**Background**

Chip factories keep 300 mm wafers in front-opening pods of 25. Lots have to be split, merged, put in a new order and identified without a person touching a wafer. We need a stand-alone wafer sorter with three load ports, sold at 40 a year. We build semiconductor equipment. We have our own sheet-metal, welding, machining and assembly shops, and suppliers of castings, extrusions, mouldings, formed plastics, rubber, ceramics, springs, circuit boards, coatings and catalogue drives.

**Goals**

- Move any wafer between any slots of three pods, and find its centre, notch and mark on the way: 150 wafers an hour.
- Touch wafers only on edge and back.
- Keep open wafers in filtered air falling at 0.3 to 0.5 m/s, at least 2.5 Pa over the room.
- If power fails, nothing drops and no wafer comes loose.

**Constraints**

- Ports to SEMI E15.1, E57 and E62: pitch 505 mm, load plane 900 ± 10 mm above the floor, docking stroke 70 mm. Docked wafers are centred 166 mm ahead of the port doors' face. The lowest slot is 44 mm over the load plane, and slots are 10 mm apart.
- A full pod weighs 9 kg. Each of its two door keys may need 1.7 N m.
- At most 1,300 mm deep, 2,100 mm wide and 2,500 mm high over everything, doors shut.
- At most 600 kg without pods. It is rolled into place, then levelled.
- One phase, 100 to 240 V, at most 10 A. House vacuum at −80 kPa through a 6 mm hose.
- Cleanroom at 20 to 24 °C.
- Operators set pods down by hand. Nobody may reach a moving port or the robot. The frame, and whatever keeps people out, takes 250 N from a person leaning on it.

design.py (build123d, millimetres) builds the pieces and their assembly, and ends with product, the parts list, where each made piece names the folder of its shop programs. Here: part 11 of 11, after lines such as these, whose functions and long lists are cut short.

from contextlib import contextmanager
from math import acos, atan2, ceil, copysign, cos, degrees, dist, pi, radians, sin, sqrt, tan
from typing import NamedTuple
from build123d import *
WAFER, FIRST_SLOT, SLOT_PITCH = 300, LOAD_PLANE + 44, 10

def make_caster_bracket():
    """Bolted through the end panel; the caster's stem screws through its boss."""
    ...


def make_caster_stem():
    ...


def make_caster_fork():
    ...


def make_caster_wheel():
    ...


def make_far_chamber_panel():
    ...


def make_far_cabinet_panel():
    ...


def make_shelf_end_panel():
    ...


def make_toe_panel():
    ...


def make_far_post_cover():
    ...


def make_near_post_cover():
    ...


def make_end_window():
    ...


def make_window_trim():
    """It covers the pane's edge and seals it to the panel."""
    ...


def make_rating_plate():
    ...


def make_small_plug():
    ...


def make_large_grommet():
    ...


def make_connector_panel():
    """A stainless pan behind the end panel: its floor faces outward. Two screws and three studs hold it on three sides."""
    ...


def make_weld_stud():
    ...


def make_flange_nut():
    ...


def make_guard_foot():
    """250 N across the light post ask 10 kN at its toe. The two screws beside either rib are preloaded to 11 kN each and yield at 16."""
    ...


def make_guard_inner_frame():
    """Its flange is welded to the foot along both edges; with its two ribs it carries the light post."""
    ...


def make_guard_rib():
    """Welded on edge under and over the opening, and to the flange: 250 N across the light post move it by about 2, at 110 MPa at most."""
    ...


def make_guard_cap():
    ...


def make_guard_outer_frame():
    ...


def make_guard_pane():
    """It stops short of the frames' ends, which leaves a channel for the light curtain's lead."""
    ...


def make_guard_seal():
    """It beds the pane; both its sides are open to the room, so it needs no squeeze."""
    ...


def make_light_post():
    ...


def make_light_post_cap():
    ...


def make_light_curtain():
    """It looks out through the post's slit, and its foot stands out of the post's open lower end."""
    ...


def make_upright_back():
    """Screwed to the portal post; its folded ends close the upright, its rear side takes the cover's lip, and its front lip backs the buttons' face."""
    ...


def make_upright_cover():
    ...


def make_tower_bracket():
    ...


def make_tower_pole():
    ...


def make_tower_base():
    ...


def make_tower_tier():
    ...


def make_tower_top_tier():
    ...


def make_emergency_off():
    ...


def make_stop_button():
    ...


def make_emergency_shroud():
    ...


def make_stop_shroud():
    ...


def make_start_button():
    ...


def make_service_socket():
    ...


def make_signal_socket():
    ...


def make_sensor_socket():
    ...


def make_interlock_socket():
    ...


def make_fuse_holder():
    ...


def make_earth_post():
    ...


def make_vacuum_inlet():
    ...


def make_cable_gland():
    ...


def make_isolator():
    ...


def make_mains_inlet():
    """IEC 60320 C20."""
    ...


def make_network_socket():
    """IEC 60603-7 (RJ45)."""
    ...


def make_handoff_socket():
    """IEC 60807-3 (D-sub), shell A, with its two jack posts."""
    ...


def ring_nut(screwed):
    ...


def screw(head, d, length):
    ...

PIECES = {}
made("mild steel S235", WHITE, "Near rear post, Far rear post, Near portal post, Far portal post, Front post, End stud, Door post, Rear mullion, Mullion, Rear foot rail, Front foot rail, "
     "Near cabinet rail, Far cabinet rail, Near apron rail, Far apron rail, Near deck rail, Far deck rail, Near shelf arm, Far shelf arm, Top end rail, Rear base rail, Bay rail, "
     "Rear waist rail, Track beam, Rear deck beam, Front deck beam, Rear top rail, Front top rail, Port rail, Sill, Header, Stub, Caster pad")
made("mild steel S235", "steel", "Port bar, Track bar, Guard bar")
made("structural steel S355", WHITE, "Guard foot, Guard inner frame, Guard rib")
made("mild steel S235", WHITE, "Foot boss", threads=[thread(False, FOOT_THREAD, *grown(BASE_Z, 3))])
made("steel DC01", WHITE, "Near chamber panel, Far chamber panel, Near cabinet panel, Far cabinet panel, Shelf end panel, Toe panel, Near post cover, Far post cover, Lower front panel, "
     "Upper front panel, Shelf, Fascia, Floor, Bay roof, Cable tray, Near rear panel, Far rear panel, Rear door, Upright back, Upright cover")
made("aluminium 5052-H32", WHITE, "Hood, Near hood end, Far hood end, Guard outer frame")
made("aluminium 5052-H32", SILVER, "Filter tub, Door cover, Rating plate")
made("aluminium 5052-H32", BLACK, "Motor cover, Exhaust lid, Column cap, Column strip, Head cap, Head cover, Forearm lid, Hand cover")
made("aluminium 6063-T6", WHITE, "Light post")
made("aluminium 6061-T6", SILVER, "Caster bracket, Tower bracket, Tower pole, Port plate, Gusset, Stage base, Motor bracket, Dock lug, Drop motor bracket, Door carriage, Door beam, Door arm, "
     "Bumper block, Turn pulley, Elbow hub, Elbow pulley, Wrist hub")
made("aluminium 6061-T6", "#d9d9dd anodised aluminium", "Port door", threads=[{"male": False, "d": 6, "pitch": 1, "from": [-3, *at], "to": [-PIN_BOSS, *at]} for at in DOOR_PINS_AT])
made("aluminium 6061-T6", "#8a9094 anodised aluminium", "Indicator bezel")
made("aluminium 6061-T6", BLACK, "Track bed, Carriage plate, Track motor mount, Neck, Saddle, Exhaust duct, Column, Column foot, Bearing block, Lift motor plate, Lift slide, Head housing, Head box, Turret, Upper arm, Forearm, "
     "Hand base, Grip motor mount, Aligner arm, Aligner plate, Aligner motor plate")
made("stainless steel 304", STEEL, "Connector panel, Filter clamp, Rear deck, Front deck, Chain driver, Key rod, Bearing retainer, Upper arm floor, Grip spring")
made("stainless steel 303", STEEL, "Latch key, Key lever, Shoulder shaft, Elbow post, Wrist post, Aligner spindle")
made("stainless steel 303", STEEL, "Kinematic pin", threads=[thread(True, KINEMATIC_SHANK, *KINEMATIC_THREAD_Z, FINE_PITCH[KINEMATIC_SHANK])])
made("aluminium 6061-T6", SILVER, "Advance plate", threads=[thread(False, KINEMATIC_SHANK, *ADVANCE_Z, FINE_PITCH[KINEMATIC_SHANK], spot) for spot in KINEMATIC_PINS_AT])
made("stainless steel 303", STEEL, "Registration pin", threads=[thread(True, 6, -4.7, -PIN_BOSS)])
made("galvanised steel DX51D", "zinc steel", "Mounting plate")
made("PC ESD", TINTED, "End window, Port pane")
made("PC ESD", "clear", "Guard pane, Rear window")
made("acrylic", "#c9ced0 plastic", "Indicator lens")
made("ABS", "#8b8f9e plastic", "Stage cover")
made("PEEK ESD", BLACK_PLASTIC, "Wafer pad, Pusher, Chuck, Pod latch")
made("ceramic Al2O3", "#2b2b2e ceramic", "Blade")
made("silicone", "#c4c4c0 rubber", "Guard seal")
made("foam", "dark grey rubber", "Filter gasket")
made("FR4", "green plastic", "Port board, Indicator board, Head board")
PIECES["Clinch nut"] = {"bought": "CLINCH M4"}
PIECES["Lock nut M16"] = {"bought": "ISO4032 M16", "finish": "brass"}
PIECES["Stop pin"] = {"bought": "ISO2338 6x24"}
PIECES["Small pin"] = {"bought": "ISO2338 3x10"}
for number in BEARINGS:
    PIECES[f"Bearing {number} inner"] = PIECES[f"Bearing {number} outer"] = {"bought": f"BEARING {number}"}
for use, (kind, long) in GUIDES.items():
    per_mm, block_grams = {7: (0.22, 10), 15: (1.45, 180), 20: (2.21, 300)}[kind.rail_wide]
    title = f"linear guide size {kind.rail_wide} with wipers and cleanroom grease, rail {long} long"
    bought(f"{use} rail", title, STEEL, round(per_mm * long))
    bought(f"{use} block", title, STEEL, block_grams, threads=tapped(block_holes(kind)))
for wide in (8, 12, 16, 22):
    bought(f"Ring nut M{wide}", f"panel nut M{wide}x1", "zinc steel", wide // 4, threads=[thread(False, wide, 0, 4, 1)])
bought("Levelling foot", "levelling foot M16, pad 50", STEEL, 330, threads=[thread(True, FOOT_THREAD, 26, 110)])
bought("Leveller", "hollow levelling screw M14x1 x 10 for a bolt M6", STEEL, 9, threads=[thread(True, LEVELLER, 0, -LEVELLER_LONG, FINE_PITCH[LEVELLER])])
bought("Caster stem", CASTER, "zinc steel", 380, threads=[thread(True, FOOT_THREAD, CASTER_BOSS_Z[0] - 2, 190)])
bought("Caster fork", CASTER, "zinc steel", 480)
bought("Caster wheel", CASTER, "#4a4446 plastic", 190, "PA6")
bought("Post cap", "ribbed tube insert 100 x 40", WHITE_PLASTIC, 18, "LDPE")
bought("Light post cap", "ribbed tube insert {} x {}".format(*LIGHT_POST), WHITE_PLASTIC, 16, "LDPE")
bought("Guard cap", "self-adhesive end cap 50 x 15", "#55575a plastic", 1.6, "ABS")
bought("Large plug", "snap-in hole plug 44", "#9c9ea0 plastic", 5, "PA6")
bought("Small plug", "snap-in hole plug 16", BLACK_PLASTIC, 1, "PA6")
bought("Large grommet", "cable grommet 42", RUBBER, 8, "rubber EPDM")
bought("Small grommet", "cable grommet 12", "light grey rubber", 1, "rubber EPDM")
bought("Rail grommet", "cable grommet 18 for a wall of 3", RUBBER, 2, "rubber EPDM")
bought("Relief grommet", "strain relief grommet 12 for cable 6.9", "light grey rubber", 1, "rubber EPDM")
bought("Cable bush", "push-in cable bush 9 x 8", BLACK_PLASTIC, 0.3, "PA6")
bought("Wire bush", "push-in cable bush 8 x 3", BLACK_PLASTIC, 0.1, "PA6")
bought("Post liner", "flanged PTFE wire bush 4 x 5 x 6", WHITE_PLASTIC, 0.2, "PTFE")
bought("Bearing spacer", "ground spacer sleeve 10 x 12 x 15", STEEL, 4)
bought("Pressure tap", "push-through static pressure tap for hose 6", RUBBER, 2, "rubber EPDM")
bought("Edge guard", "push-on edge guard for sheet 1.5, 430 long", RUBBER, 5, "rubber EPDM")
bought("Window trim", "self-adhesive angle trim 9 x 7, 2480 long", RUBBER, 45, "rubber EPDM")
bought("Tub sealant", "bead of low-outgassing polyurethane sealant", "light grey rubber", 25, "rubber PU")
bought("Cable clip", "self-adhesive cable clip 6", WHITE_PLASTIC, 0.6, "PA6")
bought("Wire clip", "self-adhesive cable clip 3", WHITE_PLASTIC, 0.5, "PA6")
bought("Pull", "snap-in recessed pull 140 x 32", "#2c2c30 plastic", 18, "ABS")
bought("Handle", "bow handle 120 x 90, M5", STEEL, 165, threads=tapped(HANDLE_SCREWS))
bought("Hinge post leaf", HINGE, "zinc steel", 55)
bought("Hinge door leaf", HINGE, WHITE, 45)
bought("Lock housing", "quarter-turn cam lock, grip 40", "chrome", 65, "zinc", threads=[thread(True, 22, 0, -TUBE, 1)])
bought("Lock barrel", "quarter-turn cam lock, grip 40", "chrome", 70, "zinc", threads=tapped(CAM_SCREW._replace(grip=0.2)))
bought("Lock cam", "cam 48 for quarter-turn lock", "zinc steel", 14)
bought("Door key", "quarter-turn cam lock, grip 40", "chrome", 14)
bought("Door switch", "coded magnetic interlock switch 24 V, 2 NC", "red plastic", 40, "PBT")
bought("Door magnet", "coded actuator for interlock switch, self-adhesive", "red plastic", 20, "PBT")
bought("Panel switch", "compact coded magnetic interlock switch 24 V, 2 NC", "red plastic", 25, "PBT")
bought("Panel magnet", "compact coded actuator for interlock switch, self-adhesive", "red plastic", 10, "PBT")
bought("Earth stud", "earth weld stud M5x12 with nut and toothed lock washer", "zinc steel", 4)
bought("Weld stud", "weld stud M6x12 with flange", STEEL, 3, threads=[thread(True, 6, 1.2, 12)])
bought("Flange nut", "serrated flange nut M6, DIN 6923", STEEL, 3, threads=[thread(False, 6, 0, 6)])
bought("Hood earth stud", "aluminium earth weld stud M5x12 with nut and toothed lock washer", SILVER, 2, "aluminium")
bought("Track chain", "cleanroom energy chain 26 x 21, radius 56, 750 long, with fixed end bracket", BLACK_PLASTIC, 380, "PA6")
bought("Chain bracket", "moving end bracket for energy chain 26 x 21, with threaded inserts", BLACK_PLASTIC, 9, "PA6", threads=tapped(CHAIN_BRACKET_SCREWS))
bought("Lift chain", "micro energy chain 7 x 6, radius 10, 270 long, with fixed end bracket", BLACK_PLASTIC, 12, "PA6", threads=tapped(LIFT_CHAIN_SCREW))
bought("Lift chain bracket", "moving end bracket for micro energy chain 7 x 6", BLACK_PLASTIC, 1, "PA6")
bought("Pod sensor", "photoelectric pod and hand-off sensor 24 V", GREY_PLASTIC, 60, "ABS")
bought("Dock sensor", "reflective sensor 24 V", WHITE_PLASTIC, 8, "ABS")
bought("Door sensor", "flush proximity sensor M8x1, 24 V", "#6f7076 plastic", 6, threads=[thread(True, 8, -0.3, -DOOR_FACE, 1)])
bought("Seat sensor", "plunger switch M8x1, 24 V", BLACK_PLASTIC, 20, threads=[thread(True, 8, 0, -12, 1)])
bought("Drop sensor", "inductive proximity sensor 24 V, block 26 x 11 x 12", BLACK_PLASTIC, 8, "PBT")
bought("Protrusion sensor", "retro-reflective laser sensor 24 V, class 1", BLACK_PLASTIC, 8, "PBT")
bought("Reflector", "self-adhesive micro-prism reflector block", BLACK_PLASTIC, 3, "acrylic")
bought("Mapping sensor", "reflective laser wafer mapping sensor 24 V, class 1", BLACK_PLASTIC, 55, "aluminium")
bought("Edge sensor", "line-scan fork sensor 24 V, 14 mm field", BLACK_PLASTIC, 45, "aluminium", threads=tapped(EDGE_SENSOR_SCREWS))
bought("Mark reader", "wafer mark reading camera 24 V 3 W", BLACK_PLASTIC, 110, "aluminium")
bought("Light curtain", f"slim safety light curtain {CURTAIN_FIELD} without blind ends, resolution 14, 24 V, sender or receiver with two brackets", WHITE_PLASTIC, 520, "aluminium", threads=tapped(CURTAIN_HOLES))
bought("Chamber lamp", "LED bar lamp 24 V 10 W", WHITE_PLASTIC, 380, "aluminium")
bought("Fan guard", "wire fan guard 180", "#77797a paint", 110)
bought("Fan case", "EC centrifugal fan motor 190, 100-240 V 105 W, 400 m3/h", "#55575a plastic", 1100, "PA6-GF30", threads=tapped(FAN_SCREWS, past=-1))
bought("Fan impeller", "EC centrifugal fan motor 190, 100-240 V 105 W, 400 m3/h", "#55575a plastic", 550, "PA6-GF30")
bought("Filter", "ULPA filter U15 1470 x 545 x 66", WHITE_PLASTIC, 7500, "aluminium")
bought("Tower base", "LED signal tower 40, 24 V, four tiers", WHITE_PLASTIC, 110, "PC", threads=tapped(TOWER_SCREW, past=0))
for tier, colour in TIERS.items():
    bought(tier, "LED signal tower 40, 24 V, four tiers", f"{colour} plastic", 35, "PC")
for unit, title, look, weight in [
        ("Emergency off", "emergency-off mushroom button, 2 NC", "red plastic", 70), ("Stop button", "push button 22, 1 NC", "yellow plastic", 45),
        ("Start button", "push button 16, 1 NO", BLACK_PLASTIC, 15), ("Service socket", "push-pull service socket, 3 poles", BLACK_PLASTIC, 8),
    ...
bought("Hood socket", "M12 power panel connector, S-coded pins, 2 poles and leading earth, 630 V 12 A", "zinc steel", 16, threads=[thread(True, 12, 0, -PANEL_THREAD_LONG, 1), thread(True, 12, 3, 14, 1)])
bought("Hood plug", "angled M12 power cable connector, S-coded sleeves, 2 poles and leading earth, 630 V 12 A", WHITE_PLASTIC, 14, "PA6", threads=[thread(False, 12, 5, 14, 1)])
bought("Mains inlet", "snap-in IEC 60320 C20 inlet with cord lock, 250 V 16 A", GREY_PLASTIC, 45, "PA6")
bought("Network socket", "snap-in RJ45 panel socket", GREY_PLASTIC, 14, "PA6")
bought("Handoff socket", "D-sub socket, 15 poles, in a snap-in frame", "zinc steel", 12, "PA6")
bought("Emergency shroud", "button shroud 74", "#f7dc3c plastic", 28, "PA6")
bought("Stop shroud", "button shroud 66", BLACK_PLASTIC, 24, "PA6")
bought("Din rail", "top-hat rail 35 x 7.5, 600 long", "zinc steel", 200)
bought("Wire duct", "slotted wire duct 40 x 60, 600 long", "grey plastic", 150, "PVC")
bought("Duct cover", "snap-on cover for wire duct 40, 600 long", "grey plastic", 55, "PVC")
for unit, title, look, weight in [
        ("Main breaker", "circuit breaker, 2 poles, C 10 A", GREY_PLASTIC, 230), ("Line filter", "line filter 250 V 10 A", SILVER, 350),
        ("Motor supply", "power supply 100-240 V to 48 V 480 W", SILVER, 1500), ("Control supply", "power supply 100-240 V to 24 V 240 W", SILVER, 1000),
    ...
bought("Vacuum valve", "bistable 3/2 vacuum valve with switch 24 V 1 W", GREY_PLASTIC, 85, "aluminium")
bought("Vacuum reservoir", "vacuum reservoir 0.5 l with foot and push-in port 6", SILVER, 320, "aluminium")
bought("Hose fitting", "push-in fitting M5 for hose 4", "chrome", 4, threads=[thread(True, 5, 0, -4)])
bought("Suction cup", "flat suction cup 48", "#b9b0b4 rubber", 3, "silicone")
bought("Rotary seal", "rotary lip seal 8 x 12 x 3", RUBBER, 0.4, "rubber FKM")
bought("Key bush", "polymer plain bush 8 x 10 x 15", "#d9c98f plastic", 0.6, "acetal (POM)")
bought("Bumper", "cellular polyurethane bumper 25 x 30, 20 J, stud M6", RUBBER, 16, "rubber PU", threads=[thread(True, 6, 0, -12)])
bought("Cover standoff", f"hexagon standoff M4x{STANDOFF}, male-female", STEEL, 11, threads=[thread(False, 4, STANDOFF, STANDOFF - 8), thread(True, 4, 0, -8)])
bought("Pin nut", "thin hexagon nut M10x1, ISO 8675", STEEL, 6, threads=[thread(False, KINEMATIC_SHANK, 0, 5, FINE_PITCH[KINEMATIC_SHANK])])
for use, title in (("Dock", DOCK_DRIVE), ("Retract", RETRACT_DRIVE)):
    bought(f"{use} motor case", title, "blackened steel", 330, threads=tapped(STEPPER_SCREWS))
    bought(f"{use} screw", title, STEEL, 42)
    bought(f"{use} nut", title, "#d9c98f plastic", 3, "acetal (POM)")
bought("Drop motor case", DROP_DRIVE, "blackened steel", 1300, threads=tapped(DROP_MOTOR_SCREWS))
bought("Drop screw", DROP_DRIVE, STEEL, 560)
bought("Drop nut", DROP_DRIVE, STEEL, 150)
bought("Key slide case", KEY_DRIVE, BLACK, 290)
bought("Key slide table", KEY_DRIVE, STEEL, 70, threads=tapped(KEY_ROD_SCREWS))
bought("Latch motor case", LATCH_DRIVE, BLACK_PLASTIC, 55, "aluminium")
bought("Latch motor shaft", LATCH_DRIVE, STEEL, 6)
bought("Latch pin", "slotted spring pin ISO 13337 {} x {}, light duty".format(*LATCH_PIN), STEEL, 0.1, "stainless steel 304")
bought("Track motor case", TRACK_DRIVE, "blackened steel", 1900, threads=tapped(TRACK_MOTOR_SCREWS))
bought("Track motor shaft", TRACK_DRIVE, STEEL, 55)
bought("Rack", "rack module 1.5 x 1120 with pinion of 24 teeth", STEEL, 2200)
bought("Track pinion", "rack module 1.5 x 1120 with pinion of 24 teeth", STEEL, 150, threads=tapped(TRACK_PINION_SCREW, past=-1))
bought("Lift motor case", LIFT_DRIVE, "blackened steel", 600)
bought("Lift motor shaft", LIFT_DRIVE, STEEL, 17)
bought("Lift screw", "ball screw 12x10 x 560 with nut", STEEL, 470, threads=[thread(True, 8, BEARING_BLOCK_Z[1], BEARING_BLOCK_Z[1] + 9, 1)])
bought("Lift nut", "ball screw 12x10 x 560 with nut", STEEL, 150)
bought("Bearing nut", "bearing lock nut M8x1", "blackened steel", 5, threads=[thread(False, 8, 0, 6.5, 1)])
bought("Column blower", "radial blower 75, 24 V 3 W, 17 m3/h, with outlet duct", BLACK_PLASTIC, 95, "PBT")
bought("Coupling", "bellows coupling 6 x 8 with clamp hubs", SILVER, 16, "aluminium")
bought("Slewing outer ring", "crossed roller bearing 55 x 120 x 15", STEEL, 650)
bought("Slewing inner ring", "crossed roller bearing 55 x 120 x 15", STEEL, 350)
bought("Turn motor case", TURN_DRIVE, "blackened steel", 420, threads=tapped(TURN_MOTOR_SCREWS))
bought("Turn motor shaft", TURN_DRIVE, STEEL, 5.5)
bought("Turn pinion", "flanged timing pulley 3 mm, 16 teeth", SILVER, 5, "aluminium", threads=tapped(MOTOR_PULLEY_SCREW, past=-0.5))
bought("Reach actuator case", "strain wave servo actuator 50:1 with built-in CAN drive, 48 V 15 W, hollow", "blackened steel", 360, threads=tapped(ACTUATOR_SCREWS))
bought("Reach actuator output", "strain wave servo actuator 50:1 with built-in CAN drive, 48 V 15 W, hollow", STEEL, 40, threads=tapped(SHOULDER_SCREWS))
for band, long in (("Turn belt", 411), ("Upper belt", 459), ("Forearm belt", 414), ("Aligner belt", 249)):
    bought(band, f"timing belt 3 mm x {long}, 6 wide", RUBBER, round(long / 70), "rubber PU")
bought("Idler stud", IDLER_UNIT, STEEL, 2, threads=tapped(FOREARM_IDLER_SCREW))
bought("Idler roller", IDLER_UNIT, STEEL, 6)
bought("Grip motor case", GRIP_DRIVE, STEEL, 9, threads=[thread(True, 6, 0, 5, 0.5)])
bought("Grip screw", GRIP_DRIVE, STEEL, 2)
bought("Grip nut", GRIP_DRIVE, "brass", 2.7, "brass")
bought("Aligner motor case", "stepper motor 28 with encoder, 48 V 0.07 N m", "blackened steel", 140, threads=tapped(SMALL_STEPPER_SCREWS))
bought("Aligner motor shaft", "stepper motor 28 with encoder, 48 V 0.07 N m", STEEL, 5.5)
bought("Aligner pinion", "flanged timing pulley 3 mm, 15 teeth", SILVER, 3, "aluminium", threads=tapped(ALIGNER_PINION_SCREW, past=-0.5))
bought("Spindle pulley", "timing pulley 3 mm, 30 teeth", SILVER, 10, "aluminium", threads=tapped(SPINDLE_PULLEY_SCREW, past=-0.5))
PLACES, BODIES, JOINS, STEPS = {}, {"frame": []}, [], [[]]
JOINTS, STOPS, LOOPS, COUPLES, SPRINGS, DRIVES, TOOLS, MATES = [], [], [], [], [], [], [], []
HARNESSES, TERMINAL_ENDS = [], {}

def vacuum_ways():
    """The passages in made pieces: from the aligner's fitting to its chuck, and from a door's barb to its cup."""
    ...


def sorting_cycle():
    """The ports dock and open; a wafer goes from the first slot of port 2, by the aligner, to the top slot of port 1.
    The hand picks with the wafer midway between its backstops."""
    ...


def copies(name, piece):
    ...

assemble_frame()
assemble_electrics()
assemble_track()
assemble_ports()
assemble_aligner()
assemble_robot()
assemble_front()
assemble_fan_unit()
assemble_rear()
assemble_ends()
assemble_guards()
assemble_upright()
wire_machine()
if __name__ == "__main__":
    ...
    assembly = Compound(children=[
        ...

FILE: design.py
        *copies("Rating plate", make_rating_plate()),  # Rating plate
        *copies("Connector panel", make_connector_panel()),  # Connector panel
        *copies("Weld stud", make_weld_stud()),  # Weld stud
        *copies("Flange nut", make_flange_nut()),  # Flange nut
        *copies("Isolator", make_isolator()),  # Isolator
        *copies("Fuse holder", make_fuse_holder()),  # Fuse holder
        *copies("Ring nut M16", ring_nut(16)),  # Ring nut M16
        *copies("Interlock socket", make_interlock_socket()),  # Interlock socket
        *copies("Signal socket", make_signal_socket()),  # Signal socket
        *copies("Sensor socket", make_sensor_socket()),  # Sensor socket
        *copies("Ring nut M8", ring_nut(8)),  # Ring nut M8
        *copies("Vacuum inlet", make_vacuum_inlet()),  # Vacuum inlet
        *copies("Ring nut M12", ring_nut(12)),  # Ring nut M12
        *copies("Earth post", make_earth_post()),  # Earth post
        *copies("Mains inlet", make_mains_inlet()),  # Mains inlet
        *copies("Network socket", make_network_socket()),  # Network socket
        *copies("Handoff socket", make_handoff_socket()),  # Handoff socket
        *copies("Shelf end panel", make_shelf_end_panel()),  # Shelf end panel
        *copies("Toe panel", make_toe_panel()),  # Toe panel
        *copies("Near post cover", make_near_post_cover()),  # Near post cover
        *copies("Large grommet", make_large_grommet()),  # Large grommet
        *copies("End window", make_end_window()),  # End window
        *copies("Window trim", make_window_trim()),  # Window trim
        *copies("Far chamber panel", make_far_chamber_panel()),  # Far chamber panel
        *copies("Far cabinet panel", make_far_cabinet_panel()),  # Far cabinet panel
        *copies("Far post cover", make_far_post_cover()),  # Far post cover
        *copies("Caster bracket", make_caster_bracket()),  # Caster bracket
        *copies("Button screw M8x20", screw("Button", 8, 20)),  # Button screw M8x20
        *copies("Caster stem", make_caster_stem()),  # Caster stem
        *copies("Caster fork", make_caster_fork()),  # Caster fork
        *copies("Caster wheel", make_caster_wheel()),  # Caster wheel
        *copies("Guard foot", make_guard_foot()),  # Guard foot
        *copies("Guard inner frame", make_guard_inner_frame()),  # Guard inner frame
        *copies("Guard rib", make_guard_rib()),  # Guard rib
        *copies("Guard seal", make_guard_seal()),  # Guard seal
        *copies("Guard pane", make_guard_pane()),  # Guard pane
        *copies("Guard outer frame", make_guard_outer_frame()),  # Guard outer frame
        *copies("Button screw M5x16", screw("Button", 5, 16)),  # Button screw M5x16
        *copies("Light post", make_light_post()),  # Light post
        *copies("Light curtain", make_light_curtain()),  # Light curtain
        *copies("Light post cap", make_light_post_cap()),  # Light post cap
        *copies("Guard cap", make_guard_cap()),  # Guard cap
        *copies("Button screw M8x30", screw("Button", 8, 30)),  # Button screw M8x30
        *copies("Upright back", make_upright_back()),  # Upright back
        *copies("Cable gland", make_cable_gland()),  # Cable gland
        *copies("Upright cover", make_upright_cover()),  # Upright cover
        *copies("Tower bracket", make_tower_bracket()),  # Tower bracket
        *copies("Emergency shroud", make_emergency_shroud()),  # Emergency shroud
        *copies("Emergency off", make_emergency_off()),  # Emergency off
        *copies("Stop shroud", make_stop_shroud()),  # Stop shroud
        *copies("Stop button", make_stop_button()),  # Stop button
        *copies("Start button", make_start_button()),  # Start button
        *copies("Service socket", make_service_socket()),  # Service socket
        *copies("Small plug", make_small_plug()),  # Small plug
        *copies("Tower pole", make_tower_pole()),  # Tower pole
        *copies("Tower base", make_tower_base()),  # Tower base
        *copies("Blue tier", make_tower_tier()),  # Blue tier
        *copies("Green tier", make_tower_tier()),  # Green tier
        *copies("Amber tier", make_tower_tier()),  # Amber tier
        *copies("Red tier", make_tower_top_tier()),  # Red tier
        *copies("Set screw M5x8", screw("Set", 5, 8)),  # Set screw M5x8
    ])
    product = {
        "name": "300 mm wafer sorter with three load ports",
        "yearly": 40,
        "pieces": PIECES,
        "bodies": BODIES,
        "joins": JOINS,
        "joints": JOINTS,
        "stops": STOPS,
        "loops": LOOPS,
        "couples": COUPLES,
        "springs": SPRINGS,
        "drives": DRIVES,
        "tools": TOOLS,
        "harnesses": HARNESSES,
        "order": STEPS[0],
        "show": sorting_cycle(),
        "spec": {
            "grams": 470000,
            "size": [1180, 1860, 2225],
            "wafer": WAFER,
            "volts": 230,
            "watts": 685,
            "range_c": [20, 24],
            "mates": MATES,
            "flows": vacuum_ways(),
        },
    }
